**Kick-off: hand-set pressure regulator for gas cylinders**

Laboratories and pressure-test shops buy nitrogen, argon and helium in 15 MPa cylinders and need the gas at a lower pressure that they set themselves. We will make a regulator for them that shows both the cylinder's pressure and the delivery pressure.

- **Volume and cost:** 5,000 a year, at no more than 80 euros each to make, gauges included.
- **Delivery:** any setting up to 10 MPa, held in a closed line. It may drift by 1 MPa at most while the cylinder empties.
- **Setting:** bare hands, at most 40 N from each.
- **Faults:** if the regulator leaks inside, the excess must start to escape by 13.5 MPa, and the escape must stop again above 9 MPa. A burst gauge must throw nothing at the reader.
- **Strength:** everything under cylinder pressure takes 22.5 MPa without lasting deformation.
- **Gauges:** the common 63 mm size, right to 2.5% of full scale from a tenth of the scale upward. Rated pressure lies no higher than three quarters of the scale.
- **Gas:** the cylinder connection also fits oxygen cylinders, so assume that someone will use it on one.
- **Connections:** the cylinder valve has an external G5/8 thread and a conical seat. The customers' hoses have M12 x 1.5 union nuts and 60 degree cones.
- **Size and mass:** within 200 mm wide, 200 mm high and 250 mm deep, with room for the hand control to turn. It hangs from the cylinder valve, so 2.2 kg at most.

We are a fittings and instrument maker with CNC lathes and mills, presses, soldering, assembly and test benches. Outside suppliers do casting, moulding, forging, extrusion, springs, heat treatment, plating and painting, and catalogue parts.

# The design

## What 10 MPa does to the hand

The delivery pressure must push against a spring that the user loads, so the area it acts on sets the effort. A 12 mm piston has 113 mm², or 1.13 kN at 10 MPa. An M16 x 2 adjusting screw with a 150 mm T-bar loads the spring. At the stop its thread takes 1310 N x 7.35 mm x tan(2.5° + 9.8°) = 2.1 N·m, or 15 N per hand 140 mm apart, with friction at 0.15. The 2.5° lead keeps the setting.

The price aim and the 1 MPa of drift settle the number of stages, and the price aim also settles the bonnet's blank.

| Choice | Taken | Weighed against it |
|---|---|---|
| Sensing | 12 mm piston, 15 N per hand | Flat metal diaphragm: 40 N per hand allows 21 mm of effective diameter, and 1 mm of sag stretches that by about 0.6%, leaving no elastic reserve |
| Stages | One, with a 2.4 mm orifice | Two: less drift, but a second valve, spring and chamber to pay for and carry |
| Valve | Cylinder pressure shuts it | Pressure opens it: the spring must hold a further 15 x 4.5 = 68 N, and a broken spring opens the line |
| Bonnet blank | Hot forging | 66 mm bar: 3.1 kg for an outline of 1.1 kg, so 2 kg of brass becomes chips |
| Gauge tube | Coil of 462° | C-tube of 250°: roughly 0.9 mm of stroke instead of 1.7, so the sector's arm shrinks to 2.3 mm and its slot breaks into the arbor's hole |

## Keeping the cylinder out of the setting

The orifice has 4.5 mm², a twenty-fifth of the piston. Each MPa that the cylinder loses raises delivery by 4.52 / (113.1 - 4.52) = 0.04 MPa, or 0.62 MPa from full to empty. By the areas alone one stage is enough.

A stainless poppet with a 90° cone shuts against the edge of a plastic seat. Its spring gives 45 N, which also returns the piston against its seal's drag, estimated at 27 to 38 N. The poppet's tail runs in a guide on the pocket's floor. A screwed retainer shuts the seat in from above. A 40 µm filter in the inlet stem keeps grit off the seat.

## Holding the top of the range

The main spring has 5 mm wire and 133 N/mm. At 10 MPa it needs 10 x 108.6 + 45 + 68 = 1199 N, or 9.0 mm. The button meets a stop sleeve after 9.8 mm, with the spring 47.2 mm long against 40 mm solid.

A rate 10% low would cost 1.2 MPa, so each spring is ground to give 1310 N at 47.2 ± 0.3 mm. The valve then reopens at (1310 - 45 - 68 - 38) / 108.6 = 10.7 MPa, or 10.3 with the weakest spring. Gas lifts the guide, and the stop with it, through 0.15 mm of play, which takes 0.18 MPa off both.

The screw bears on the button with a 6 mm ball, whose small friction radius keeps the piston from turning in its seal. The spring plate lands on the piston guide after 1 mm and limits the valve's lift.

Six M5 screws hold the bonnet. The guide's 28 mm seal could see 15 MPa, so gas can load them with 9.2 kN, or 108 MPa each on 14.2 mm².

Between the screws the bonnet's flange is scalloped, which saves 141 g. By hand sums its narrowest section bears about 90 MPa under the 17 kN that a hard pull at the stop can bring, and the foot of the tube above it about 130, where the forged brass yields at some 150. The flange gives by less than 0.02 mm, out of the 0.10 mm that the top setting can then spare.

## When something leaks or bursts

A relief valve in the body's back uses the same spring as the main poppet: 45 N on a 2.2 mm orifice opens at 12 MPa. Three 5 mm vents leave about 54 mm² uncovered at full lift, against the orifice's 3.8, so that escaping gas does not hold the poppet up.

Each gauge is fed through a 0.3 mm throttle. If its tube bursts, a 12 mm rubber plug leaves through the back of the case, while a steel lip holds the polycarbonate window.

A bleed valve under the outlet empties the line before the hose is undone. Its screw is captive, so the gas cannot throw it out. The outlet is made from 16 mm square bar, which leaves at least 2.6 mm of brass round the valve's R 1/8 thread; the flat of an 18 mm hexagon would leave 0.3 mm at the mouth.

## Two 63 mm gauges above one body

The ports stand 30° to each side of vertical, with the dial centres 75.5 mm from the axis. This leaves 12.5 mm between the gauges. Scales of 25 and 15 MPa put the rated pressures at 60% and 67%.

The tip's 1.7 mm of stroke turns a sector on a 4.3 mm arm by 22.5°. A 120:10 tooth ratio makes that 270° at the pointer. A screw in the sector's slot sets the span, and a hairspring takes up the backlash. Taper threads let each gauge stop where it faces the front.

## Materials and processes at 5,000 a year

Oxygen rules out oily or easily lit materials on the gas side, which leads to copper alloys, FKM and PTFE, with stainless steel only for the poppet and its spring, all degreased, with PFPE grease.

| Pieces | Material | Process and what it asks |
|---|---|---|
| Body, bonnet | Brass CW617N | Hot forged, then machined; the body has 3.5° of draft and round blends, the scallops in the bonnet's flange the same draft |
| Adjusting screw, T-bar, stem, piston, guides, spring plate | Brass C360 | Turned from bar; thread reliefs, lead-ins, fine sealing bores |
| Nut, retainer, relief body and screw | Brass C360 | Turned from stock hexagon |
| Outlet | Brass C360 | Turned from 16 mm square bar, cross-tapped for the bleed valve |
| Seat, relief poppet | PTFE | Turned from rod; clean sealing edges |
| Poppet, pinion, sector arbor | Stainless 303 | Turned; the pinion is hobbed |
| Spring button | 11SMnPb30 | Turned, case-hardened under the ball |
| Stop sleeve | Aluminium 6061-T6 | Sawn tube, turned, cross-drilled |
| Main and poppet springs | Spring steel; stainless 304 | Coiled, ends ground |
| Sockets, tip pieces | Brass C360 | Sawn bar, milled and drilled |
| Gauge tubes | Phosphor bronze | Coiled flat tube, soft-soldered so that it stays hard |
| Link, sector, movement plates | Brass C260 | Stamped; pivot holes reamed |
| Pointer, dials | Aluminium 5052-H32 | Stamped pointer, laser-cut dials; painted |
| Case, cover, bezel | Steel DC01 | Deep drawn, plated; side holes after drawing |
| Window, spacer ring | PC; ABS | Stamped; turned from tube |

Standard screws and nuts, washers, O-rings, backup ring, copper seal, ball, filter, bleed valve, hairsprings, throttles and plugs are bought.

## Building it from the valve outward

1. Solder each gauge's tube and tip to its socket and prove the joints at 1.3 times full scale. Add movement and dial, press on the pointer under test pressure, set the span, and close the case.
2. Drop tail guide, spring and poppet into the body. Screw in the retainer with its seat and O-ring.
3. Insert piston and guide, then plate, main spring, sleeve and button. Bolt on the bonnet and screw in the handle.
4. Fit the stem with its nut and filter, the relief valve set on the bench, the outlet, the bleed valve on its underside, and the gauges.
5. Test range, creep and leaks with nitrogen.

## Against the brief

| Target | Verdict |
|---|---|
| 10 MPa in a closed line | To be tested on each: 10.1 MPa by calculation with the weakest spring, but 0.10 mm of error in the stack of pieces at the stop would use up the margin, so its tolerances must be added up first |
| Drift of 1 MPa | Open: 0.62 MPa from the areas, but seal drag can add 0.35 MPa either way. Even 27 N of drag, reversed, would make 0.62 + 2 x 0.25 = 1.12 MPa, a miss: the seal needs less drag or the valve a smaller orifice, then a test |
| 40 N per hand | Met: 15 N for the thread, under 2 N more for the ball |
| Escape by 13.5 MPa, shut above 9 | Opens at 12, set on the bench; shutting, estimated at 10.7, to be tested |
| Burst gauge | To be tested |
| 22.5 MPa | To be tested: 30 MPa of hoop stress in the stem round its filter, but an estimated 335 MPa peak in the inlet gauge's tube and 147 N on the PTFE seat's edge. The tube's temper, not fixed yet, must also stay elastic at the 480 MPa of its bench proof |
| 63 mm gauges, rated pressure within 75% of scale | Met: 63 mm; 60% and 67% |
| 2.5% accuracy | To be tested; rising and falling readings should differ by under 1.3% |
| Oxygen | Materials chosen for it; surge test to be done |
| Connections | Met: G5/8 nut, M12 x 1.5 outlet with 60° cone |
| 200 x 200 x 250 mm | Met: 163 x 172 x 220 mm, bar turning and spring slack |
| 2.2 kg | To be confirmed on the scales: about 2.15 kg by the model, with the springs weighed as wire. A solid bonnet flange would make it 2.30 kg; the scallops take out 141 g, and 30 of the 46 g to spare cover the spread of the forgings |
| 80 euros | Not costed: suppliers' prices and our own hours must be added up before release |

Weak spots that stay open or must be watched:

- PTFE is soft for a seat edge under 113 N and may creep. Harder PCTFE is the next choice.
- A strong spring, seal drag and a part-empty cylinder can bring the stop to 11.7 MPa, or 11.9 if the handle is at the stop before gas can lift the guide, close under the relief valve's 12. Either that setting must go up, within the 13.5 allowed, or the stop's spread must come down.
- Full valve lift costs (133 + 9.6) / 108.6 = 1.3 MPa of delivery pressure.
- With the main valve stuck open, the line may stand at an estimated 13.5 to 14 MPa. The buyer has yet to say whether his hoses take it.
- Backing the handle out does not empty the line. Whoever then undoes the hose without opening the bleed valve faces up to 12 MPa, where the relief valve opens, and nothing forces him to open it. The outlet needs a warning, which isn't in the model yet. The valve also makes the outlet longer and dearer.
- The pointer rests 7° up the scale, so the first 2.6% cannot be read.
- A 20 N·m pull at the stop loads the bonnet's screws with 17 kN, or 200 MPa each, if fresh grease lowers the thread's friction to 0.1. It puts 15.7 kN into the sleeve, or 177 MPa at its waist, and may dent the button, whose hardened case is still to be worked out for it. The sleeve yields at 240 MPa, and a shortened one raises the top setting, so its waist is only 0.35 mm deep; twice that depth would bring 257 MPa.

design.py (build123d, millimetres) builds the pieces and their assembly, and ends with product, the parts list, where each made piece names the folder of its shop programs. Its other words: bodies: what moves as one, the first standing still; joins: how the copies of a body hold; joints: a tree, each at 0 in the pose drawn; flexible: thin and springy; stops: copies that meet at the end of a range; loops: pins that close a linkage; couples: gears, screws, belts and cables; followers: pushed along until they touch; springs: their two ends; order: each copy with the way it comes from, and how far; show: about six seconds of the product at work; stands: false if it is held, hung or bolted down; mounted: what a wall, door or bench holds; yearly: how many are made in a year; spec: the ratings, loads, sizes and flows of such a product; tolerances: datums, sizes and fits that matter, by piece. Part 1 of 2:

FILE: design.py
"""Single-stage piston regulator for gas cylinders, 15 MPa in and 0 to 10 MPa out, with two Bourdon gauges."""
from math import acos, copysign, cos, degrees, pi, radians, sin, tan

from build123d import *


def polar(radius, angle):
    return Vector(radius, 0).rotate(Axis.Z, angle)


EDGE, RELIEF = 0.5, 2.5  # usual edge break, width of a thread's relief
TIGHT, RUNNING = 0.03, 0.03  # on the shaft of a press fit, off the shaft of a pivot
POINT = 1 / tan(radians(59))  # height of a drill's point to its radius

# Body. z runs from the joint face toward the handle, y toward the gauges.
FLANGE_D, RIM_H = 66, 7
BACK_D, BACK_H, HUB_D, BODY_H = 56, 2 * RIM_H, 22, 35
BOSS_D, DRAFT, BLEND = 22, 3.5, 1.5
SPIGOT_D, SPIGOT_H, RECESS_D, RECESS_Z = 44, 9, 28, 2
BOLTS, BOLT_CIRCLE, BOLT_D, BOLT_L, BOLT_CLEAR, WASHER_T = 6, 54, 5, 30, 5.5, 1.2
BOLT_PITCH, BOLT_HOLE = 0.8, 10.4
INLET, INLET_GAUGE, OUTLET_GAUGE, OUTLET = 0, 60, 120, 180
PORT_Z = -16
RELIEF_ANGLE, RELIEF_R = 270, 15  # port of the relief valve in the back
# Taper threads R 1/4 in Rc 1/4 (ISO 7-1), with oxygen-safe sealant, are tight over their last turn: a gauge is stopped where it faces the front.
PIPE_D, PIPE_PITCH, PIPE_L, PIPE_GRIP = 13.157, 1.337, 13, 9  # cut on a taper of 1:16, and drawn plain at the gauge diameter
STEM_D, STEM_PITCH = 16, 1.5  # M16 x 1.5
PIPE_PORT = dict(d=PIPE_D, pitch=PIPE_PITCH, depth=15, core=11.2, point=POINT)
STEM_PORT = dict(d=STEM_D, pitch=STEM_PITCH, depth=19, core=STEM_D - STEM_PITCH, point=0)
PORTS = {INLET: 31.5, INLET_GAUGE: 30, OUTLET_GAUGE: 30, OUTLET: 31}  # radius of the face
PORT_HOLES = {angle: STEM_PORT if angle == INLET else PIPE_PORT for angle in PORTS}
GAS_D, DUCT_D, RISER_D, RISER_R, OVERRUN = 5, 3, 3.5, 11, 1.5  # gas drillings
RISERS = [polar(RISER_R, angle) for angle in (OUTLET_GAUGE, OUTLET, RELIEF_ANGLE)]
RISER_L = RECESS_Z + BODY_H - PIPE_PORT["depth"]
SEAL_T, SEAL_BORE, PILOT_L = 1, 10, 2.5  # the stem's plain end bears on a copper ring
STEM_R = PORTS[INLET] - STEM_PORT["depth"] + SEAL_T

# Valve
SEAT_Z, SEAT_D, SEAT_T, SEAT_SQUEEZE, ORIFICE, LIFT = -13, 10.5, 2, 0.04, 2.4, 1
RETAINER_D, RETAINER_PITCH, RETAINER_NECK, RETAINER_BORE, RETAINER_AF, RETAINER_HEAD = 14, 1, 12.5, 5.5, 16, 3
GLAND_D, GLAND_Z, RETAINER_RING = 15, RECESS_Z - 4.5, (RETAINER_NECK, 1.5)  # the O-ring shuts the way along the retainer's thread
RETAINER_NOSE, RETAINER_GROOVE = 3.5, (GLAND_Z - SEAT_Z, GLAND_Z - SEAT_Z + 2.1)
RETAINER_L, RETAINER_FLOOR = RECESS_Z + 0.3 - SEAT_Z + RETAINER_HEAD, SEAT_T + 2
POCKET_D, POCKET_Z, TAIL_D, TAIL_GUIDE_L, TAIL_GUIDE_T = 8, -32, 2.5, 11.5, 2
DUCT_ENDS = {angle: (POCKET_D / 2 if angle in (INLET, INLET_GAUGE) else RISER_R) - OVERRUN for angle in PORTS}
PIN_D, PIN_L, COLLAR_D, COLLAR_L, TAIL_L = 1.2, 5.5, 6.6, 3, 17  # lengths from the seat's edge
STUD_D, STUD_L = 4.2, 2  # centres the poppet's spring
POPPET_SPRING = dict(wire=1.1, outer=COLLAR_D, active_coils=8, free_length=18.7,  # 45 N seated, more than the drag of the piston's seal
                     fitted_length=SEAT_Z - COLLAR_L - POCKET_Z - TAIL_GUIDE_T)

# Relief valve: a second poppet spring on 3.8 mm2 lifts at 12 MPa. Lengths from the end that lies in the body
RELIEF_AF, RELIEF_L, RELIEF_SEAT, RELIEF_ORIFICE, RELIEF_COLLAR, RELIEF_LIFT = 14, 32.5, PIPE_L + 2, 2.2, 6, 1.5
RELIEF_VENTS, RELIEF_VENT_D = 3, 5  # wide, so that the escaping gas doesn't hold the poppet's collar up and the valve shuts again
SETTER_D, SETTER_PITCH, SETTER_AF, SETTER_BORE, SETTER_L, SETTER_HEAD = 10, 1, 11, 7, 9.5, 3
RELIEF_BORE, RELIEF_TAP = SETTER_D - SETTER_PITCH, RELIEF_L - SETTER_L
SETTER_Z, SETTER_DEPTH = RELIEF_SEAT + RELIEF_COLLAR + POPPET_SPRING["fitted_length"], POPPET_SPRING["fitted_length"] - RELIEF_LIFT

# Piston and main spring: the handle's stop lies between the rated 10 MPa and the relief valve's 12
PISTON_D, PUSHER_D, FOOT_D, FOOT_T, FLOAT, DOME_R = 12, 4, 15, 1.5, 0.8, 10
GUIDE_D, GUIDE_Z, GUIDE_RIM, GUIDE_TOP, CHAMBER_D, CHAMBER_Z = 34, RECESS_Z + 1, 16, 19, 21, 9.5
PISTON_GROOVE, GUIDE_GROOVE, GUIDE_ROOT, BACKUP_T = (12, 15.7), (4.1, 6.7), RECESS_D - 3.3, 1.25
PRY_D, PRY_GROOVE = 30, (10.5, 12.5)  # two screwdrivers lever the guide out by it
PISTON_RING, GUIDE_RING = (9, 1.8), (24.5, 2)  # O-rings: bore, cord; both are squeezed 17%
PLATE_T, HOLLOW_D, CONE, BUTTON_D, BUTTON_T, PEG_D, PEG_L = 3, 12, 120, 28, 6, 14, 4
BALL_D, DIMPLE_D, DIMPLE_CONE = 6, 10, 140  # the ball rubs on a radius of 1 mm, too little to turn the piston in its seal
PLATE_Z, TRAVEL, SLEEVE_D, SLEEVE_WALL = GUIDE_TOP + LIFT, 9.8, 29, 1.5
BACK_OFF = 2  # room behind the button, so that the longest spring goes slack and the valve shuts
HOLLOW_H, DIMPLE_H = (d / 2 / tan(radians(cone / 2)) for d, cone in ((HOLLOW_D, CONE), (DIMPLE_D, DIMPLE_CONE)))
PISTON_TOP = PLATE_Z + HOLLOW_H + DOME_R - DOME_R / sin(radians(CONE / 2))

# Bonnet and handle
FLANGE_T, ROOT_D, ROOT_R, SHOULDER_D, SHOULDER_Z, NOSE_D, BONNET_L = 21, 34, 4, 32, 94, 26, 107
SCALLOP_R, SCALLOP_D = 47, 44  # forged into the flange between the screws, to save weight; widest at its top
BORE_D, BORE_Z, VENT_D = BUTTON_D + 0.4, 88, 4
BUTTON_Z = BORE_Z - BACK_OFF - BUTTON_T
SLEEVE_L = BUTTON_Z - TRAVEL - GUIDE_TOP
VENT_Z, WAIST_D, WAIST_L = GUIDE_TOP + SLEEVE_L / 2, SLEEVE_D - 0.7, 12  # the sleeve's waist leads to the vent in any turn
MAIN_SPRING = dict(wire=5, outer=25, active_coils=6, free_length=57.1, fitted_length=BUTTON_Z - PLATE_Z - PLATE_T)
STOP_LOAD, STOP_BAND = 1310, 0.3  # each main spring is ground until it gives these newtons so near to its length at the stop
SCREW_D, SCREW_PITCH, SCREW_NECK, HEAD_D, HEAD_L, HEAD_Z = 16, 2, 13.2, 20, 20, 134  # M16, PFPE grease; its 2.5 degrees of lead lock it
BALL_Z, BALL_SUNK = BUTTON_Z + BUTTON_T - DIMPLE_H + BALL_D / 2 / sin(radians(DIMPLE_CONE / 2)), 1  # of the ball's centre
BALL_HOLE = BALL_D - TIGHT, BALL_SUNK + BALL_D / 2 * (1 / sin(radians(59)) - POINT)  # the ball bottoms in the drill's point
SCREW_L, POINT_L = HEAD_Z - BALL_Z + BALL_SUNK, 2.5
BAR_D, BAR_L, BAR_END, BAR_Z, BAR_TURN, KNURL_L = 10, 150, 4, 11, 12.5, 14

# Inlet and outlet; lengths from the end that lies in the body
STEM_THREAD, FLATS_Z, FLATS_L, FLATS_AF, STEM_TURN = 22.5, 31, 10, 14, 21
NIPPLE_D, NIPPLE_Z, STEM_L, FILTER_D, FILTER_L = 20, 46.5, 66, 7, 8
FILTER_BORE, FILTER_Z = FILTER_D - 0.06, STEM_L - FILTER_L - 1  # the gas presses the filter onto its shoulder
NUT_AF, NUT_L, NUT_WALL, NUT_BORE, NUT_TURN = 29, 32, 4, STEM_D + 0.5, 22
NUT_D, NUT_PITCH, NUT_CORE, NUT_THREAD = 22.911, 1.814, 21, 22  # G5/8 of the cylinder valve
OUTLET_AF, OUTLET_FLATS, OUTLET_L = 16, (16.5, 31.5), 42.5  # square, and stopped with the bleed valve underneath
BLEED_PORT = dict(d=9.728, pitch=0.907, depth=8.5, core=8.5, point=POINT)  # Rc 1/8, across the gas drilling
BLEED_GRIP, BLEED_THREAD, BLEED_AF, BLEED_HEX, BLEED_CAP, BLEED_L = 5.5, 6.5, 12, 14, 10, 25
HOSE_D, HOSE_PITCH, HOSE_NECK, CONE_D = 12, 1.5, 10, 8  # M12 x 1.5 union with a 60 degree cone

# Gauge. The origin lies on the socket's axis behind the dial's centre, z toward the window, y up the dial.
GAUGE_R, GAUGE_D, GAUGE_H, BEZEL_OPENING, COVER_OPENING = 75.5, 63, 19, 57.5, 55.5
SQUARE, SQUARE_Y, SOCKET_Y = 15, -38, PORTS[INLET_GAUGE] - PIPE_GRIP - GAUGE_R
LEDGE_Y, LEDGE_Z = 11.5, -3
DIAL_SCREW, POST_SCREW, CASE_SCREW = (1.6, 0.35, 5), (2, 0.4, 6), (3, 0.5, 6.5)  # thread, pitch, depth of the hole
THROTTLE_D, THROTTLE_L, THROTTLE_BORE, THROTTLE_TAP = 6, 5, 0.3, 8  # M6 in the gas drilling; it feeds a burst tube through 0.07 mm2
BLOW_OUT, BLOW_OUT_D = (0, 19), 12  # in the case's back
WINDOW_T, SPACER_D, SPACER_OD, SPACER_WALL, COVER_T, CASE_T, CASE_RIM = 1.5, 58.5, 60.5, 2, 0.5, 0.8, 10
WINDOW_Z, COVER_D = GAUGE_H - 2 * COVER_T - WINDOW_T, GAUGE_D - 2 * COVER_T
# Drawn cups: diameter, z of the floor, z of the rim, corner radius, thickness
BEZEL, COVER = (GAUGE_D, GAUGE_H, 15, 2.25, COVER_T), (COVER_D, GAUGE_H - COVER_T, -8, 1.75, COVER_T)
CASE = (COVER_D - 2 * COVER_T - 0.4, -SQUARE / 2 - CASE_T, CASE_RIM, 3.2, CASE_T)
NOTCH_W, NOTCH_Y, SIDE_SCREW_Z = 16, -27, 6
SIDE_CLEAR, SIDE_PILOT = 3, 1.7  # the wide holes let the cover go home on the spacer ring
CASE_SCREWS, CASE_CLEAR = [(0, -14.5), (0, 2)], 3.4
DIAL_T, DIAL_HOLE, DIAL_SCREWS, DIAL_CLEAR = 0.8, 3, [(-4.5, -16), (4.5, -16)], 2
DIAL_FACE = SQUARE / 2 + DIAL_T
SPACER_Z, SKIRT_GAP = CASE_RIM + 0.1, 0.4  # the ring's shoulder lies on the case's rim, which is trimmed 0.1 full
SPACER_L, SKIRT_L = WINDOW_Z - SPACER_Z, SPACER_Z - DIAL_FACE - SKIRT_GAP
SCALE_R, SCALE_GAP, SCALE_START, SCALE_SWEEP, TICK_W, TICK_DEPTH = 21, 0.6, 225, 270, 0.3, 0.3
INLET_SCALE, OUTLET_SCALE = (25, 1), (15, 0.5)  # MPa: full scale, division
REST, POINTER_Z, POINTER_T, POINTER_L, POINTER_W, POINTER_TIP = 218, 10.6, 0.4, 23.5, 2.6, 0.7
HUB_Z, HUB_NECK, HUB_BORE, HUB_TIGHT, HUB_TAPER = 9, 3, 1.1, 0.025, 1 / 30
ZERO_PIN_D, ZERO_PIN_R = 1.2, 21.5
ZERO_PIN = Vector(ZERO_PIN_R, (ZERO_PIN_D + POINTER_W - (POINTER_W - POINTER_TIP) * ZERO_PIN_R / POINTER_L) / 2).rotate(Axis.Z, REST)

# Bourdon tube and movement
TUBE_H, TUBE_W, INLET_WALL, OUTLET_WALL = 5, 2.8, 0.7, 0.6  # 3 N/mm at the link; peaks of 370 and 280 MPa at full scale
MOUTH, SOLDER_LAP = (TUBE_H + 0.1, TUBE_W + 0.1), 6
TUBE_START, HEEL_R = Vector(SOLDER_LAP - SQUARE / 2, -22, 4), 14
FEED_D, FEED_L, FEED_DROP = 2.5, 3, (TUBE_H - TUBE_W) / 2  # drilled on from the mouth's floor, across the gas drilling
COIL, COIL_R, COIL_ARC, COIL_PITCH, TUBE_ARM = Vector(-14, 10.5), 9, 462, 5.4, 30.5
TUBE_LEAD, TUBE_RISE = TUBE_START.X - COIL.X + COIL_R - HEEL_R, COIL.Y - TUBE_START.Y - HEEL_R
TIP, TIP_Z = Pos(COIL) * Rot(0, 0, -COIL_ARC) * Pos(-COIL_R, TUBE_ARM), TUBE_START.Z - COIL_PITCH * COIL_ARC / 360
TIP_W, TIP_H, TIP_WALL, TIP_EYE, TIP_END = 4.5, 7, 1, 4.1, 6.3
TUBE_PIVOT, TUBE_SWING = (-15.6, 7), 2.56  # the tip swings about this point, so many degrees at full scale
MODULE, PINION_TEETH, SECTOR_TEETH, SHIFT, BACKLASH = 0.3, 10, 120, 0.35, 0.02
CENTRES = MODULE * (PINION_TEETH + SECTOR_TEETH) / 2
MOVEMENT, SECTOR_ARC, SECTOR_REST, SECTOR_T = Rot(0, 0, -15), 36, -10.5, 1
SPOKE_W, WEIGHT_D, WEIGHT_X = 2.2, 11, 3.5
SECTOR_ARM, ARM_TURN = 4.3, 20  # the slot lies square to the link at half scale
SPAN_D, SPAN_PITCH, SPAN_L, SPAN_SLOT, SPAN_RANGE = 1.6, 0.35, 3, 1.7, 1.4  # the screw in the sector's slot sets the span, 16% each way
FRAME_T, POST_L, POST_D, POST_SPIGOT, POST_BORE, POSTS = 1, 6, 4.5, 3.5, 2.2, [(-1, 7.5), (-1, -7.5)]
PIVOT_D, ARBOR_D, END_PLAY, PINION_TOP, HAIR_Z, COLLET_D, COLLET_L = 1.2, 2, 0.12, 1.2, 2, 4.2, 2
PIVOT_ROOT = 0.1  # the most radius that the tool may leave at a pivot's shoulder, or it fills the end play
POST_Z = LEDGE_Z + FRAME_T
POST_PLACES = [MOVEMENT * Pos(*at, POST_Z) for at in POSTS]
HAIR, HAIR_R = MOVEMENT * Plane((0, 0, HAIR_Z), POSTS[0], (0, 0, 1)).location, Vector(POSTS[0]).length - POST_D / 2
LINK_W, LINK_T, LINK_HOLE, LINK_HEAD, BOW_W, BOW_H, RIVET_D, RIVET_PLAY = 4.5, 0.6, 2.5, 3.8, 1.5, 3.5, 1.4, 0.1
# The pointer is pressed on under test pressure. At rest its pin holds it 7 degrees up the scale, as the short first division shows,
# and so leaves the link slack by 0.05 mm, each pivot in the middle of its eye. From 2.6% of the scale on the hairspring keeps it taut.
LINK_PIN = LINK_HOLE - 0.05
SHOULDER_L, SPAN_BLANK, SPAN_HEAD_T, SPAN_AF = LINK_T + 0.2, SPAN_D - 0.65 * SPAN_PITCH, 1, 3.2
SECTOR, SPAN = MOVEMENT * Pos(CENTRES, 0) * Rot(0, 0, SECTOR_REST), Rot(0, 0, ARM_TURN) * Pos(SECTOR_ARM, 0)
LINK_ENDS = (SECTOR * SPAN).position, (TIP * Pos(0, TIP_EYE)).position
LINK_L = (LINK_ENDS[1] - LINK_ENDS[0]).length


def section(*corners):
    """Half section about z. A corner is (diameter, z), or (diameter, z, chamfer or fillet, size)."""
    with BuildSketch(Plane.XZ) as half:
        Polygon(*[(d / 2, z) for d, z, *_ in corners], align=None)
        for d, z, finish, size in (c for c in corners if len(c) == 4):
            finish(half.vertices().sort_by_distance((d / 2, z, 0))[0], size)
    return half.sketch


def drilled(d, depth):
    """Section of a hole from z = 0 down, with the drill's point."""
    return section((0, 0), (0, -depth - d / 2 * POINT), (d, -depth), (d, 0))


def tapped(d, pitch, depth, core=None, point=POINT):
    """Section of a blind tapped hole; the thread ends 1.5 pitches above its floor."""
    core, end = core or d - pitch, 1.5 * pitch - depth
    return section((0, 0), (0, -depth - core / 2 * point), (core, -depth), (core, end), (d, end), (d, 0))


def sink(hole, places):
    """Cuts a hole of that section at each place."""
    for place in places:
        revolve(place * hole, Axis.Z.located(place), mode=Mode.SUBTRACT)


def port(angle, radius):
    return Rot(0, 0, angle) * Pos(radius, 0, PORT_Z) * Rot(0, 90, 0)


def relief_port():
    return Rot(0, 0, RELIEF_ANGLE) * Pos(RELIEF_R, 0, -BODY_H) * Rot(180, 0, 0)


def bleed_port():
    """On one flat of the outlet fitting, in that fitting's frame."""
    return Pos(0, OUTLET_AF / 2, sum(OUTLET_FLATS) / 2) * Rot(-90, 0, 0)


def pipe_end():
    """Corners of a fitting's end, from its bore to the start of its R 1/4 thread."""
    return (GAS_D, 0), (PIPE_D, 0, chamfer, PIPE_PITCH)


def bolt_places(z):
    return [Rot(0, 0, 360 * i / BOLTS) * Pos(0, BOLT_CIRCLE / 2, z) for i in range(BOLTS)]


def make_ring(outside, bore, length):
    with BuildPart() as ring:
        with BuildSketch():
            Circle(outside / 2)
            Circle(bore / 2, mode=Mode.SUBTRACT)
        extrude(amount=length)
    return ring.part


def make_spring(size):
    return make_ring(size["outer"], size["outer"] - 2 * size["wire"], size["fitted_length"])


def body_back():
    """The forged back of the body: cone, long hub and four bosses, running on past the rim."""
    flank, bosses = polar(BOSS_D / 2, DRAFT), []
    foot = flank.X + (flank.Y - PORT_Z) * tan(radians(DRAFT))
    with BuildPart() as back:
        with BuildSketch(Plane.XY.offset(-BODY_H)):
            SlotCenterPoint(polar(RELIEF_R / 2, RELIEF_ANGLE), (0, 0), HUB_D)
        hub = extrude(amount=BODY_H, taper=-DRAFT)
        cone = revolve(section((0, 0), (0, -BACK_H), (BACK_D, -BACK_H, fillet, 3), (2 * FLANGE_D - BACK_D, 0)), Axis.Z)
        fillet(new_edges(hub, cone, combined=back.part).filter_by_position(Axis.Z, -BODY_H, -1), BLEND)
        hub = fillet(back.edges().group_by(Axis.Z)[0], 2)
        for angle in PORTS:
            with BuildSketch(Plane(port(angle, 0))):
                Circle(BOSS_D / 2)
                Polygon((PORT_Z, -foot), (flank.Y, -flank.X), (flank.Y, flank.X), (PORT_Z, foot), align=None)
            bosses.append(extrude(amount=FLANGE_D / 2 + 6))
        fillet(new_edges(hub, *bosses, combined=back.part).filter_by_position(Axis.Z, -BODY_H, -1), BLEND)
    return back.part

def make_body():
    with BuildPart() as body:
        revolve(section((0, -BODY_H), (FLANGE_D, -BODY_H), (FLANGE_D, 0, chamfer, 0.3), (SPIGOT_D - 0.1, 0),
                        (SPIGOT_D - 0.1, SPIGOT_H, chamfer, EDGE), (RECESS_D + 1, SPIGOT_H), (RECESS_D, SPIGOT_H - 1),
                        (RECESS_D, RECESS_Z), (0, RECESS_Z)), Axis.Z)
        add(body_back() + Solid.make_cylinder(FLANGE_D, SPIGOT_H), mode=Mode.INTERSECT)
        # The inlet side's drillings end under the seat; the outlet side's meet risers from the room above it
        for angle, face in PORTS.items():
            with Locations(Rot(0, 0, angle) * Pos(face, 0, -RIM_H)):
                Box(5, FLANGE_D, BODY_H, align=(Align.MIN, Align.CENTER, Align.MAX), mode=Mode.SUBTRACT)
            sink(tapped(**PORT_HOLES[angle]), [port(angle, face)])
            sink(drilled(DUCT_D, face - DUCT_ENDS[angle]), [port(angle, face)])
        sink(tapped(**PIPE_PORT), [relief_port()])
        sink(drilled(RISER_D, RISER_L), [Pos(at.X, at.Y, RECESS_Z) for at in RISERS])
        sink(tapped(BOLT_D, BOLT_PITCH, BOLT_HOLE), bolt_places(0))
        sink(tapped(RETAINER_D, RETAINER_PITCH, RECESS_Z - SEAT_Z, point=0), [Pos(0, 0, RECESS_Z)])
        revolve(section((0, GLAND_Z), (GLAND_D, GLAND_Z), (GLAND_D, RECESS_Z - 1.4), (GLAND_D + 1, RECESS_Z), (0, RECESS_Z)),
                Axis.Z, mode=Mode.SUBTRACT)
        Hole(POCKET_D / 2, -POCKET_Z)
    return body.part


def make_bonnet():
    sleeve_bore, sleeve_top = SLEEVE_D + 0.2, GUIDE_TOP + SLEEVE_L + 0.6
    with BuildPart() as bonnet:
        revolve(section((SPIGOT_D, 0, chamfer, EDGE), (FLANGE_D, 0, chamfer, 0.3), (FLANGE_D, FLANGE_T, chamfer, EDGE),
                        (ROOT_D, FLANGE_T, fillet, ROOT_R), (SHOULDER_D, SHOULDER_Z, fillet, 1), (NOSE_D, SHOULDER_Z, fillet, 1.5),
                        (NOSE_D, BONNET_L, chamfer, EDGE), (SCREW_D, BONNET_L), (SCREW_D, BORE_Z), (BORE_D, BORE_Z, fillet, 1),
                        (BORE_D, sleeve_top), (sleeve_bore, sleeve_top), (sleeve_bore, GUIDE_RIM, chamfer, EDGE),
                        (SPIGOT_D, GUIDE_RIM)), Axis.Z)
        with Locations(*bolt_places(FLANGE_T)):
            Hole(BOLT_CLEAR / 2, FLANGE_T)
        sink(section((0, 0), (SCALLOP_D - 2 * FLANGE_T * tan(radians(DRAFT)), 0), (SCALLOP_D, FLANGE_T), (0, FLANGE_T)),
             [Rot(0, 0, 360 * (i + 0.5) / BOLTS) * Pos(0, SCALLOP_R) for i in range(BOLTS)])
        with Locations(Pos(0, -ROOT_D / 2, VENT_Z) * Rot(90, 0, 0)):
            Hole(VENT_D / 2, 5)  # vent
    return bonnet.part

def make_adjusting_screw():
    with BuildPart() as screw:
        revolve(section((0, -SCREW_L), (DIMPLE_D - 1, -SCREW_L), (SCREW_D, POINT_L - SCREW_L),
                        (SCREW_D, -RELIEF), (SCREW_NECK, -RELIEF), (SCREW_NECK, 0), (HEAD_D, 0, chamfer, EDGE),
                        (HEAD_D, HEAD_L, chamfer, EDGE), (0, HEAD_L)), Axis.Z)
        sink(drilled(*BALL_HOLE), [Pos(0, 0, -SCREW_L) * Rot(180, 0, 0)])
        with Locations(Pos(0, 0, BAR_Z) * Rot(0, 90, 0)):
            Hole(BAR_D / 2)
    return screw.part


def make_thrust_ball():
    with BuildPart() as ball:
        Sphere(BALL_D / 2)
    return ball.part


def make_t_bar():
    with BuildPart() as bar:
        revolve(section((0, -BAR_L / 2), (BAR_D, -BAR_L / 2, fillet, BAR_END), (BAR_D, BAR_L / 2, fillet, BAR_END), (0, BAR_L / 2)), Axis.Z)
        Cylinder((BAR_D + 0.06) / 2, KNURL_L)  # raised knurl, pressed into the screw's head
    return bar.part


def make_inlet_stem():
    """Its round nose seals in the cone of the G5/8 cylinder valve."""
    nose, pilot = NIPPLE_D - 2, STEM_D - 2
    with BuildPart() as stem:
        revolve(section((GAS_D, 0), (pilot, 0), (pilot, PILOT_L), (STEM_D, PILOT_L + STEM_PITCH),
                        (STEM_D, NIPPLE_Z), (NIPPLE_D, NIPPLE_Z), (NIPPLE_D, NIPPLE_Z + 5), (nose, NIPPLE_Z + 6),
                        (nose, STEM_L, fillet, 5), (FILTER_BORE, STEM_L, chamfer, 0.3), (FILTER_BORE, FILTER_Z),
                        (GAS_D, FILTER_Z)), Axis.Z)
        with Locations(*[Rot(0, 0, a) * Pos(0, FLATS_AF / 2 + 1, FLATS_Z) for a in (0, 180)]):
            Box(STEM_D, 2, FLATS_L, mode=Mode.SUBTRACT)
    return stem.part


def make_inlet_nut():
    end, over = NUT_L - NUT_THREAD, NUT_AF + 6
    with BuildPart() as nut:
        with BuildSketch():
            RegularPolygon(NUT_AF / 2, 6, major_radius=False)
        extrude(amount=NUT_L)
        revolve(section((NUT_BORE, 0), (NUT_AF - 1, 0), (over, 2), (over, NUT_L - 2), (NUT_AF - 1, NUT_L),
                        (NUT_D, NUT_L, chamfer, EDGE), (NUT_D, end), (NUT_CORE, end), (NUT_CORE, NUT_WALL), (NUT_BORE, NUT_WALL)),
                Axis.Z, mode=Mode.INTERSECT)
    return nut.part


def make_outlet_fitting():
    (low, high), face, over, cone = OUTLET_FLATS, OUTLET_AF + 1, OUTLET_AF + 8, (CONE_D - GAS_D) / 2 / tan(radians(30))
    with BuildPart() as fitting:
        with BuildSketch():
            Rectangle(OUTLET_AF, OUTLET_AF)
        extrude(amount=OUTLET_L)
        revolve(section(*pipe_end(), (PIPE_D, low), (face, low), (over, low + 2), (over, high - 2), (face, high),
                        (HOSE_NECK, high), (HOSE_NECK, high + RELIEF), (HOSE_D, high + RELIEF),
                        (HOSE_D, OUTLET_L, chamfer, 1), (CONE_D, OUTLET_L), (GAS_D, OUTLET_L - cone)), Axis.Z, mode=Mode.INTERSECT)
        sink(tapped(**BLEED_PORT), [bleed_port()])
    return fitting.part


def make_bleed_valve():
    """Outline of the bought valve, from the end that lies in the outlet fitting."""
    thread_d, over = BLEED_PORT["d"], BLEED_AF + 3
    with BuildPart() as valve:
        with BuildSketch():
            RegularPolygon(BLEED_AF / 2, 6, major_radius=False)
        extrude(amount=BLEED_L)
        revolve(section((0, 0), (thread_d, 0, chamfer, BLEED_PORT["pitch"]), (thread_d, BLEED_THREAD), (over, BLEED_THREAD),
                        (over, BLEED_HEX), (BLEED_CAP, BLEED_HEX), (BLEED_CAP, BLEED_L, chamfer, EDGE), (0, BLEED_L)),
                Axis.Z, mode=Mode.INTERSECT)
    return valve.part


def make_seat_retainer():
    """Its nose lands on the body's ledge and shuts the seat in; the depth of one counterbore sets the seat's squeeze."""
    (low, high), root, land, over = RETAINER_GROOVE, RETAINER_NECK, GLAND_D - 0.1, RETAINER_AF + 3
    floor, head = SEAT_T - SEAT_SQUEEZE, RETAINER_L - RETAINER_HEAD
    with BuildPart() as retainer:
        with BuildSketch():
            RegularPolygon(RETAINER_AF / 2, 6, major_radius=False)
        extrude(amount=RETAINER_L)
        revolve(section((DUCT_D, floor), (SEAT_D, floor), (SEAT_D, 0), (root, 0), (root, RETAINER_NOSE), (RETAINER_D, RETAINER_NOSE + 0.75),
                        (RETAINER_D, low), (root, low), (root, high), (land, high), (land, head), (over, head),
                        (over, RETAINER_L - 1), (RETAINER_AF - 0.5, RETAINER_L), (DUCT_D, RETAINER_L)), Axis.Z, mode=Mode.INTERSECT)
        sink(drilled(RETAINER_BORE, RETAINER_L - RETAINER_FLOOR), [Pos(0, 0, RETAINER_L)])
    return retainer.part


def make_seat():
    """Pressed into the retainer, with its rim squeezed 2% on the ledge; the cylinder's pressure tightens it on the retainer's floor."""
    rim = SEAT_D + 0.08
    with BuildPart() as seat:
        revolve(section((ORIFICE, -SEAT_SQUEEZE), (rim, -SEAT_SQUEEZE), (rim, SEAT_T - SEAT_SQUEEZE, chamfer, 0.3),
                        (ORIFICE, SEAT_T - SEAT_SQUEEZE)), Axis.Z)
    return seat.part


def make_poppet():
    """The 90 degree cone meets the seat's edge at z = 0."""
    tail, stud = TAIL_D - 0.05, -COLLAR_L - STUD_L
    with BuildPart() as poppet:
        revolve(section((0, -TAIL_L), (tail, -TAIL_L, chamfer, EDGE), (tail, stud), (STUD_D, stud, chamfer, EDGE), (STUD_D, -COLLAR_L),
                        (COLLAR_D, -COLLAR_L), (COLLAR_D, (ORIFICE - COLLAR_D) / 2), (PIN_D, (ORIFICE - PIN_D) / 2), (PIN_D, PIN_L),
                        (0, PIN_L)), Axis.Z)
    return poppet.part


def make_tail_guide():
    """The spring holds its foot on the pocket's floor; its sleeve guides the tail over four diameters."""
    foot = POCKET_D - 0.1
    with BuildPart() as guide:
        revolve(section((TAIL_D, 0), (foot, 0, chamfer, 0.3), (foot, TAIL_GUIDE_T), (STUD_D, TAIL_GUIDE_T), (STUD_D, TAIL_GUIDE_L),
                        (TAIL_D, TAIL_GUIDE_L, chamfer, EDGE)), Axis.Z)
    return guide.part


def relief_vents():
    z = RELIEF_SEAT + RELIEF_COLLAR / 2
    return [Rot(0, 0, 360 * i / RELIEF_VENTS) * Pos(0, RELIEF_AF / 2, z) * Rot(-90, 0, 0) for i in range(RELIEF_VENTS)]


def make_relief_body():
    over = RELIEF_AF + 3
    with BuildPart() as body:
        with BuildSketch():
            RegularPolygon(RELIEF_AF / 2, 6, major_radius=False)
        extrude(amount=RELIEF_L)
        revolve(section((RELIEF_ORIFICE, 0), *pipe_end(), (PIPE_D, RELIEF_SEAT), (over, RELIEF_SEAT + 1), (over, RELIEF_L - 1),
                        (RELIEF_AF - 0.5, RELIEF_L), (SETTER_D, RELIEF_L), (SETTER_D, RELIEF_TAP), (RELIEF_BORE, RELIEF_TAP),
                        (RELIEF_BORE, RELIEF_SEAT), (RELIEF_ORIFICE, RELIEF_SEAT)), Axis.Z, mode=Mode.INTERSECT)
        sink(drilled(GAS_D, PIPE_GRIP), [Rot(180, 0, 0)])
        with Locations(*relief_vents()):
            Hole(RELIEF_VENT_D / 2, RELIEF_AF / 2)
    return body.part


def make_relief_poppet():
    """The 90 degree cone meets the seat's edge at z = 0; the collar guides it, and stops on the screw's nose."""
    collar, end = RELIEF_BORE - 0.15, RELIEF_COLLAR + STUD_L
    with BuildPart() as poppet:
        revolve(section((0, -EDGE), (RELIEF_ORIFICE - 2 * EDGE, -EDGE), (collar, (collar - RELIEF_ORIFICE) / 2), (collar, RELIEF_COLLAR),
                        (STUD_D, RELIEF_COLLAR), (STUD_D, end, chamfer, 0.3), (0, end)), Axis.Z)
    return poppet.part


def make_relief_screw():
    """Hollow, with the spring on its floor at z = 0. It is set on the test bench and locked with sealant."""
    nose, over = RELIEF_BORE - 0.4, SETTER_AF + 2
    with BuildPart() as screw:
        with BuildSketch():
            RegularPolygon(SETTER_AF / 2, 6, major_radius=False)
        extrude(amount=SETTER_DEPTH, both=True)
        revolve(section((RELIEF_ORIFICE, 0), (SETTER_BORE, 0), (SETTER_BORE, -SETTER_DEPTH), (nose, -SETTER_DEPTH), (nose, -SETTER_L),
                        (SETTER_D, 0.7 - SETTER_L), (SETTER_D, 0), (over, 0), (over, SETTER_HEAD - 0.7), (SETTER_AF - 0.5, SETTER_HEAD),
                        (RELIEF_ORIFICE, SETTER_HEAD)), Axis.Z, mode=Mode.INTERSECT)
    return screw.part


def make_piston_guide():
    (low, high), (under, over), plug, rim = GUIDE_GROOVE, PRY_GROOVE, RECESS_D - 0.06, GUIDE_RIM - 0.15
    with BuildPart() as guide:
        revolve(section((CHAMBER_D, GUIDE_Z), (plug, GUIDE_Z, chamfer, 0.3), (plug, low), (GUIDE_ROOT, low), (GUIDE_ROOT, high), (plug, high),
                        (plug, SPIGOT_H), (GUIDE_D, SPIGOT_H), (GUIDE_D, under), (PRY_D, under), (PRY_D, over), (GUIDE_D, over),
                        (GUIDE_D, rim, chamfer, 0.3), (SLEEVE_D, rim), (SLEEVE_D, GUIDE_TOP, chamfer, 0.3), (PISTON_D, GUIDE_TOP),
                        (PISTON_D, CHAMBER_Z + 1.2), (PISTON_D + 1, CHAMBER_Z), (CHAMBER_D, CHAMBER_Z)), Axis.Z)
    return guide.part


def make_piston():
    """Its nose pushes the poppet's pin; its foot keeps it from being blown out of the guide."""
    (low, high), land, root, foot = PISTON_GROOVE, PISTON_D - 0.05, PISTON_RING[0], CHAMBER_Z - FLOAT
    with BuildPart() as piston:
        with Locations((0, 0, PISTON_TOP - DOME_R)):
            Sphere(DOME_R)
        revolve(section((0, high), (land, high), (land, PISTON_TOP + 1), (0, PISTON_TOP + 1)), Axis.Z, mode=Mode.INTERSECT)
        revolve(section((0, SEAT_Z + PIN_L), (PUSHER_D, SEAT_Z + PIN_L, chamfer, EDGE), (PUSHER_D, foot - FOOT_T), (FOOT_D, foot - FOOT_T),
                        (FOOT_D, foot), (land, foot), (land, low), (root, low), (root, high), (0, high)), Axis.Z)
    return piston.part


def make_spring_plate():
    rim = MAIN_SPRING["outer"]
    with BuildPart() as plate:
        revolve(section((0, HOLLOW_H), (HOLLOW_D, 0), (rim, 0, chamfer, EDGE), (rim, PLATE_T), (PEG_D, PLATE_T),
                        (PEG_D, PLATE_T + PEG_L, chamfer, 1), (0, PLATE_T + PEG_L)), Axis.Z)
    return plate.part


def make_spring_button():
    with BuildPart() as button:
        revolve(section((0, -PEG_L), (PEG_D, -PEG_L, chamfer, 1), (PEG_D, 0, fillet, 0.5), (BUTTON_D, 0),
                        (BUTTON_D, BUTTON_T, chamfer, 1), (DIMPLE_D, BUTTON_T), (0, BUTTON_T - DIMPLE_H)), Axis.Z)
    return button.part


def make_stop_sleeve():
    """Guides the main spring, and stops the button before the coils close."""
    with BuildPart() as sleeve:
        add(make_ring(SLEEVE_D, SLEEVE_D - 2 * SLEEVE_WALL, SLEEVE_L))
        with Locations((0, 0, (SLEEVE_L - WAIST_L) / 2)):
            add(make_ring(SLEEVE_D, WAIST_D, WAIST_L), mode=Mode.SUBTRACT)
        with Locations(Pos(0, 0, SLEEVE_L / 2) * Rot(90, 0, 0)):
            Hole(VENT_D / 2)
    return sleeve.part


def make_socket():
    square = SQUARE_Y - SOCKET_Y
    with BuildPart() as socket:
        with BuildSketch(Plane.XZ.offset(-LEDGE_Y)):
            Rectangle(SQUARE, SQUARE)
        extrude(amount=LEDGE_Y - SOCKET_Y)
        shank = section(*pipe_end(), (PIPE_D, square), (SQUARE + 1, square), (SQUARE + 8, square + 2),
                        (SQUARE + 8, GAUGE_R), (0, GAUGE_R), (0, 0))
        revolve(Pos(0, SOCKET_Y) * Rot(-90, 0, 0) * shank, Axis.Y, mode=Mode.INTERSECT)
        sink(drilled(GAS_D, TUBE_START.Y + OVERRUN - SOCKET_Y), [Pos(0, SOCKET_Y) * Rot(90, 0, 0)])
        with Locations(Pos(0, SOCKET_Y) * Rot(90, 0, 0)):
            Hole(THROTTLE_D / 2, THROTTLE_TAP)
        with BuildSketch(Plane.XY.offset(LEDGE_Z)):  # ledge for the movement
            Rectangle(SQUARE, 2 * LEDGE_Y)
        extrude(amount=SQUARE, mode=Mode.SUBTRACT)
        with BuildSketch(Plane(TUBE_START, (0, 0, 1), (1, 0, 0)).offset(-SOLDER_LAP)):  # mouth; the tube is pushed home on its floor
            SlotOverall(*MOUTH)
        extrude(amount=SOLDER_LAP, mode=Mode.SUBTRACT)
        sink(drilled(FEED_D, FEED_L), [Pos(TUBE_START - (0, 0, FEED_DROP)) * Rot(0, -90, 0)])
        sink(tapped(*DIAL_SCREW), [Pos(*at, SQUARE / 2) for at in DIAL_SCREWS])
        sink(tapped(*CASE_SCREW), [Pos(*at, -SQUARE / 2) * Rot(180, 0, 0) for at in CASE_SCREWS])
        sink(tapped(*POST_SCREW), [at * Pos(0, 0, -FRAME_T) for at in POST_PLACES])
    return socket.part


def make_tube(wall):
    """Flattened Bourdon tube; pressure unwinds the coil, and the tip moves 1.7 mm at full scale."""
    with BuildLine() as rise:
        lead = Line(TUBE_START, TUBE_START - (TUBE_LEAD, 0))
        heel = TangentArc(lead @ 1, lead @ 1 + (-HEEL_R, HEEL_R), tangent=lead % 1)
        Line(heel @ 1, heel @ 1 + (0, TUBE_RISE))
    coil = Pos(COIL.X, COIL.Y, TUBE_START.Z) * Rot(0, 180, 0) * Helix(COIL_PITCH, TUBE_START.Z - TIP_Z, COIL_R)
    arm = Line(coil @ 1, TIP.position + (0, 0, TIP_Z))
    with BuildPart() as tube:
        for path, heading in ((rise.wire(), lead % 0), (coil, heel % 1), (arm, arm % 0)):
            with BuildSketch(Plane(path @ 0, (0, 0, 1), heading)):
                SlotOverall(TUBE_H, TUBE_W)
                SlotOverall(TUBE_H - 2 * wall, TUBE_W - 2 * wall, mode=Mode.SUBTRACT)
            sweep(path=path, is_frenet=path is coil)
    return tube.part

def make_inlet_tube():
    return make_tube(INLET_WALL)


def make_outlet_tube():
    return make_tube(OUTLET_WALL)


def make_tip_piece():
    """Caps the tube, and carries the link on its lug. A jig places its eye while it is soldered."""
    with BuildPart() as tip:
        with Locations((0, -SOLDER_LAP, SECTOR_T / 2)):
            Box(TIP_W, SOLDER_LAP + TIP_WALL, TIP_H, align=(Align.CENTER, Align.MIN, Align.MAX))
            Box(TIP_W, SOLDER_LAP + TIP_END, SECTOR_T, align=(Align.CENTER, Align.MIN, Align.MAX))
        with BuildSketch(Plane.XZ), Locations((0, TIP_Z)):
            SlotOverall(*MOUTH, rotation=90)
        extrude(amount=SOLDER_LAP, mode=Mode.SUBTRACT)
        with Locations((0, TIP_EYE)):
            Hole((RIVET_D + RIVET_PLAY) / 2)
    return tip.part


def make_link():
    """Its bow is opened or closed with pliers, to suit the tube's tip as soldered."""
    ends = (0, 0), (LINK_L, 0)
    with BuildPart() as link:
        with BuildSketch() as outline:
            with BuildLine(mode=Mode.PRIVATE):
                bow = SagittaArc(*ends, -BOW_H)
            SlotArc(bow, BOW_W)
            with Locations(*ends):
                Circle(LINK_W / 2)
            fillet(outline.vertices().filter_by_position(Axis.Y, -BOW_H, -0.1), 1)
        extrude(amount=LINK_T)
        with Locations(*ends):
            Hole(LINK_HOLE / 2)
    return link.part


def link_pivot(head):
    """Corners of the shoulder that the link turns on, and of a head so thick."""
    return (LINK_PIN, 0), (LINK_PIN, SHOULDER_L), (LINK_HEAD, SHOULDER_L), (LINK_HEAD, SHOULDER_L + head, fillet, 0.3), (0, SHOULDER_L + head)


def make_link_rivet():
    """Shoulder rivet as set: tight in the tip piece's lug, free in the link."""
    shank = RIVET_D + RIVET_PLAY
    with BuildPart() as rivet:
        revolve(section((0, -SECTOR_T - 0.5), (2.2, -SECTOR_T - 0.5, fillet, 0.3), (2.2, -SECTOR_T), (shank, -SECTOR_T), (shank, 0),
                        *link_pivot(0.7)), Axis.Z)
    return rivet.part


def make_span_screw():
    """Shoulder screw: its nut clamps it in the sector's slot. Spanners reach both from the side, with dial and pointer on."""
    with BuildPart() as screw:
        with BuildSketch():
            RegularPolygon(SPAN_AF / 2, 6, major_radius=False)
        extrude(amount=SPAN_L, both=True)
        revolve(section((0, -SPAN_L), (SPAN_D, -SPAN_L), (SPAN_D, -SPAN_PITCH), (SPAN_BLANK, -SPAN_PITCH), (SPAN_BLANK, 0),
                        *link_pivot(SPAN_HEAD_T)), Axis.Z, mode=Mode.INTERSECT)
    return screw.part


def tip_radius(teeth, shift):
    return MODULE * (teeth / 2 + 1 + shift)


def tooth_gap(teeth, shift):
    """The gap between two 20 degree involute teeth, on +x."""
    pressure, tip = radians(20), tip_radius(teeth, shift)
    base, root = MODULE * teeth / 2 * cos(pressure), tip - 2.25 * MODULE
    at_base = (pi / 2 - 2 * shift * tan(pressure) + BACKLASH / MODULE) / teeth - tan(pressure) + pressure

    def flank(r):
        roll = acos(min(1, base / r))
        return polar(r, degrees(at_base + tan(roll) - roll))

    start = max(base, root + 0.1 * MODULE)
    with BuildSketch() as gap:
        with BuildLine():
            Polyline((flank(root).X, 0), flank(root), flank(start))
            side = ThreePointArc(flank(start), flank((start + tip) / 2), flank(tip + 0.05))
            Line(side @ 1, (tip + MODULE, 0))
            mirror(about=Plane.XZ)
        make_face()
    return gap.sketch


def journals():
    """z of an arbor's rear end and of its two shoulders, between the movement's plates."""
    return LEDGE_Z + 0.25, POST_Z + END_PLAY, POST_Z + POST_L - END_PLAY

def pinion_blank():
    """The pointer's hub wedges on the taper at its front end."""
    (end, low, high), pivot, tip = journals(), PIVOT_D - RUNNING, 2 * tip_radius(PINION_TEETH, SHIFT)
    seat, shaft, collet, top = ARBOR_D + TIGHT, ARBOR_D - 0.1, PINION_TOP + COLLET_L, POINTER_Z + 1
    grip = HUB_BORE + HUB_TIGHT  # at the hub's mouth
    with BuildPart() as blank:
        revolve(section((0, end), (pivot, end), (pivot, low), (tip, low), (tip, PINION_TOP), (seat, PINION_TOP), (seat, collet), (shaft, high),
                        (pivot, high), (pivot, HUB_Z - (pivot - grip) / HUB_TAPER), (grip - (top - HUB_Z) * HUB_TAPER, top), (0, top)), Axis.Z)
    return blank.part


def make_pinion():
    with BuildPart() as pinion:
        add(pinion_blank())
        with BuildSketch(Plane.XY.offset(POST_Z)):
            with PolarLocations(0, PINION_TEETH):
                add(tooth_gap(PINION_TEETH, SHIFT))
        extrude(amount=PINION_TOP - POST_Z, mode=Mode.SUBTRACT)
    return pinion.part


def sector_blank():
    """A rim on one spoke; the round tail, with span screw and link, balances them."""
    rim = tip_radius(SECTOR_TEETH, -SHIFT) - SPOKE_W / 2
    with BuildPart() as blank:
        with BuildSketch() as outline:
            add(arc_band(rim, 180 - SECTOR_ARC / 2, SECTOR_ARC, SPOKE_W))
            Rectangle(rim, SPOKE_W, align=(Align.MAX, Align.CENTER))
            with Locations((WEIGHT_X, 0)):
                Circle(WEIGHT_D / 2)
            fillet(outline.vertices().filter_by(lambda corner: 0.1 < abs(corner.Y) < SPOKE_W), 1.5)
            with Locations(SPAN):
                SlotCenterToCenter(SPAN_RANGE, SPAN_SLOT, mode=Mode.SUBTRACT)
        extrude(amount=SECTOR_T / 2, both=True)
        Hole(ARBOR_D / 2)
    return blank.part


def make_sector():
    with BuildPart() as sector:
        add(sector_blank())
        with BuildSketch():
            with PolarLocations(0, SECTOR_TEETH * SECTOR_ARC // 360 + 1, 180 - SECTOR_ARC / 2, SECTOR_ARC, endpoint=True):
                add(tooth_gap(SECTOR_TEETH, -SHIFT))
        extrude(amount=SECTOR_T, both=True, mode=Mode.SUBTRACT)
    return sector.part


def make_sector_arbor():
    (end, low, high), pivot, seat = journals(), PIVOT_D - RUNNING, ARBOR_D + TIGHT
    with BuildPart() as arbor:
        revolve(section((0, end), (pivot, end), (pivot, low), (ARBOR_D + 0.8, low), (ARBOR_D + 0.8, -SECTOR_T / 2),
                        (seat, -SECTOR_T / 2), (seat, SECTOR_T), (ARBOR_D - 0.05, SECTOR_T + 0.3), (ARBOR_D - 0.05, high), (pivot, high),
                        (pivot, high + FRAME_T + 0.3, chamfer, 0.2), (0, high + FRAME_T + 0.3)), Axis.Z)
    return arbor.part


def make_movement_plate():
    with BuildPart() as plate:
        with BuildSketch():
            Polygon(*POSTS, (CENTRES - 1.1, 0), align=None)
            offset(amount=3.5)
        extrude(amount=FRAME_T)
        with Locations(*POSTS):
            Hole(POST_SPIGOT / 2)
        with Locations((0, 0), (CENTRES, 0)):
            Hole(PIVOT_D / 2)
    return plate.part


def make_post():
    spigot, end = POST_SPIGOT - 0.05, FRAME_T - 0.2
    with BuildPart() as post:
        revolve(section((0, -end), (spigot, -end), (spigot, 0), (POST_D, 0), (POST_D, POST_L), (spigot, POST_L),
                        (spigot, POST_L + end), (0, POST_L + end)), Axis.Z)
        Hole(POST_BORE / 2)
    return post.part


def make_hairspring():
    """A spiral, soldered to its collet on the bench. It is wound a third of a turn and soldered to a post, and takes up the backlash."""
    half_turns, thick = 8, 0.05
    inner, outer = (COLLET_D + thick) / 2, HAIR_R - thick / 2
    radii = [inner + (outer - inner) * i / half_turns for i in range(half_turns + 1)]
    with BuildPart() as spring:
        with BuildSketch():
            for i, (a, b) in enumerate(zip(radii, radii[1:])):
                with Locations(Rot(0, 0, 180 * i) * Pos((a - b) / 2, 0)):
                    add(arc_band((a + b) / 2, 0, 180, thick))
        extrude(amount=0.5)
    return spring.part


def make_hairspring_collet():
    return make_ring(COLLET_D, ARBOR_D, COLLET_L)


def arc_band(radius, start, sweep_angle, width):
    with BuildSketch() as band:
        with BuildLine():
            inside, outside = (CenterArc((0, 0), radius + side * width / 2, start, sweep_angle) for side in (-1, 1))
            Line(inside @ 0, outside @ 0)
            Line(inside @ 1, outside @ 1)
        make_face()
    return band.sketch


def ticks(full, division):
    """(angle, from radius, to radius, width): MPa inside the double arc, kgf/cm2 outside. Zero lies at the pointer's rest."""
    marks, outer = [], SCALE_R + SCALE_GAP
    for i in range(round(full / division) + 1):
        mpa = i * division
        length, width = (1.7, TICK_W) if mpa % 5 else (2.8, 2 * TICK_W)
        marks.append((min(REST, SCALE_START - SCALE_SWEEP * mpa / full), SCALE_R - length, SCALE_R, width))
        marks.append((min(REST, SCALE_START - SCALE_SWEEP * 0.981 * mpa / full), outer, outer + (0.5 if mpa % 1 else 0.7) * length, width))
    return marks


def make_dial(scale):
    end = SCALE_START - SCALE_SWEEP
    with BuildPart() as dial:
        add(make_ring(SPACER_D, DIAL_HOLE, DIAL_T))
        with Locations(*DIAL_SCREWS):
            Hole(DIAL_CLEAR / 2)
        with Locations(ZERO_PIN):
            Hole((ZERO_PIN_D + RIVET_PLAY) / 2)
        with BuildSketch(Plane.XY.offset(DIAL_T)):
            add([arc_band(r, end, REST - end, TICK_W) for r in (SCALE_R, SCALE_R + SCALE_GAP)])
            for angle, inner, outer, width in ticks(*scale):
                with PolarLocations((inner + outer) / 2, 1, angle):
                    Rectangle(outer - inner, width)
        extrude(amount=-TICK_DEPTH, mode=Mode.SUBTRACT)
    return dial.part


def make_inlet_dial():
    return make_dial(INLET_SCALE)


def make_outlet_dial():
    return make_dial(OUTLET_SCALE)


def make_zero_pin():
    """As set: its tail is upset behind the dial."""
    shank = ZERO_PIN_D + RIVET_PLAY
    with BuildPart() as pin:
        revolve(section((0, -DIAL_T - 0.4), (2, -DIAL_T - 0.4, fillet, 0.2), (2, -DIAL_T), (shank, -DIAL_T), (shank, 0), (2.6, 0),
                        (2.6, 0.5, fillet, 0.2), (ZERO_PIN_D, 0.5), (ZERO_PIN_D, 3.2, fillet, 0.2), (0, 3.2)), Axis.Z)
    return pin.part


def make_pointer():
    tail, fork = 13.5, 4.4
    with BuildPart() as pointer:
        with BuildSketch() as outline:
            Polygon((POINTER_L, -POINTER_TIP / 2), (POINTER_L, POINTER_TIP / 2), (0, POINTER_W / 2), (-tail, fork / 2),
                    (1.5 - tail, 0), (-tail, -fork / 2), (0, -POINTER_W / 2), align=None)
            Circle(3)
            fillet(outline.vertices(), POINTER_T / 2)
            Circle(HUB_NECK / 2, mode=Mode.SUBTRACT)
        extrude(amount=POINTER_T)
    return pointer.part


def make_pointer_hub():
    """As set: its neck is spun over the pointer."""
    low, high = HUB_Z - POINTER_Z, POINTER_T + 0.3
    with BuildPart() as hub:
        revolve(section((HUB_BORE, low), (4.2, low), (4.2, 0), (HUB_NECK, 0), (HUB_NECK, POINTER_T), (3.8, POINTER_T),
                        (3.8, high, fillet, 0.2), (HUB_BORE, high)), Axis.Z)
    return hub.part


def cut_side_openings(top, screw_hole):
    """The notch for the socket and the holes of the two side screws."""
    with Locations((0, NOTCH_Y, top)):
        Box(NOTCH_W, SQUARE, GAUGE_D, align=(Align.CENTER, Align.MAX, Align.MAX), mode=Mode.SUBTRACT)
    with Locations(Pos(0, 0, SIDE_SCREW_Z) * Rot(0, 90, 0)):
        Hole(screw_hole / 2)


def cup(d, floor, rim, radius, inset=0):
    """Half section of the room within a drawn cup's outside, or within a face so far inside it."""
    d, floor = d - 2 * inset, floor + copysign(inset, rim - floor)
    return section((0, floor), (d, floor, fillet, radius - inset), (d, rim), (0, rim))


def draw_shell(size):
    *outside, thickness = size
    revolve(cup(*outside), Axis.Z)
    revolve(cup(*outside, thickness), Axis.Z, mode=Mode.SUBTRACT)


def make_case():
    with BuildPart() as case:
        draw_shell(CASE)
        cut_side_openings(GAUGE_H, SIDE_PILOT)
        with Locations(*CASE_SCREWS):
            Hole(CASE_CLEAR / 2)
        with Locations(BLOW_OUT):
            Hole(BLOW_OUT_D / 2)
    return case.part


def make_blow_out_plug():
    """Pressure in the case pushes its lip through the hole, away from the reader."""
    rim, lip, hollow, back = BLOW_OUT_D + 3, BLOW_OUT_D + 1, BLOW_OUT_D - 2, -CASE_T - 1
    with BuildPart() as plug:
        revolve(section((0, back), (rim, back, fillet, EDGE), (rim, -CASE_T), (BLOW_OUT_D, -CASE_T), (BLOW_OUT_D, 0), (lip, 0),
                        (hollow + 1, 1), (hollow, 1), (hollow, -CASE_T), (0, -CASE_T)), Axis.Z)
    return plug.part


def make_throttle_screw():
    with BuildPart() as screw:
        add(make_ring(THROTTLE_D, THROTTLE_BORE, THROTTLE_L))
        Box(THROTTLE_D + 1, 1, 3, mode=Mode.SUBTRACT)
    return screw.part


def make_cover():
    """Its lip holds the window on the spacer ring, and the side screws hold it on the case."""
    with BuildPart() as cover:
        draw_shell(COVER)
        Hole(COVER_OPENING / 2)
        cut_side_openings(NOTCH_W / 2, SIDE_CLEAR)
    return cover.part


def make_bezel(size=BEZEL):
    """As set: a bright ring, crimped over the cover's corner. It carries no load."""
    with BuildPart() as bezel:
        draw_shell(size)
        Hole(BEZEL_OPENING / 2)
    return bezel.part


def make_disc(d, thickness):
    with BuildPart() as disc:
        with BuildSketch():
            Circle(d / 2)
        extrude(amount=thickness)
    return disc.part


def make_spacer_ring():
    """Its shoulder stands on the case's rim and carries the window; its skirt centres it, and ends clear of the dial."""
    bore = SPACER_OD - 2 * SPACER_WALL
    with BuildPart() as ring:
        revolve(section((bore, -SKIRT_L), (SPACER_D, -SKIRT_L), (SPACER_D, 0), (SPACER_OD, 0), (SPACER_OD, SPACER_L), (bore, SPACER_L)), Axis.Z)
    return ring.part


def make_window():
    return make_disc(SPACER_D, WINDOW_T)


def make_cap_screw():
    with BuildPart() as screw:
        revolve(section((0, -BOLT_L), (BOLT_D, -BOLT_L, chamfer, 0.6), (BOLT_D, 0), (8.5, 0), (8.5, 5, chamfer, 0.4), (0, 5)), Axis.Z)
        with BuildSketch(Plane.XY.offset(5)):
            RegularPolygon(2, 6, major_radius=False)
        extrude(amount=-2.75, mode=Mode.SUBTRACT)
    return screw.part
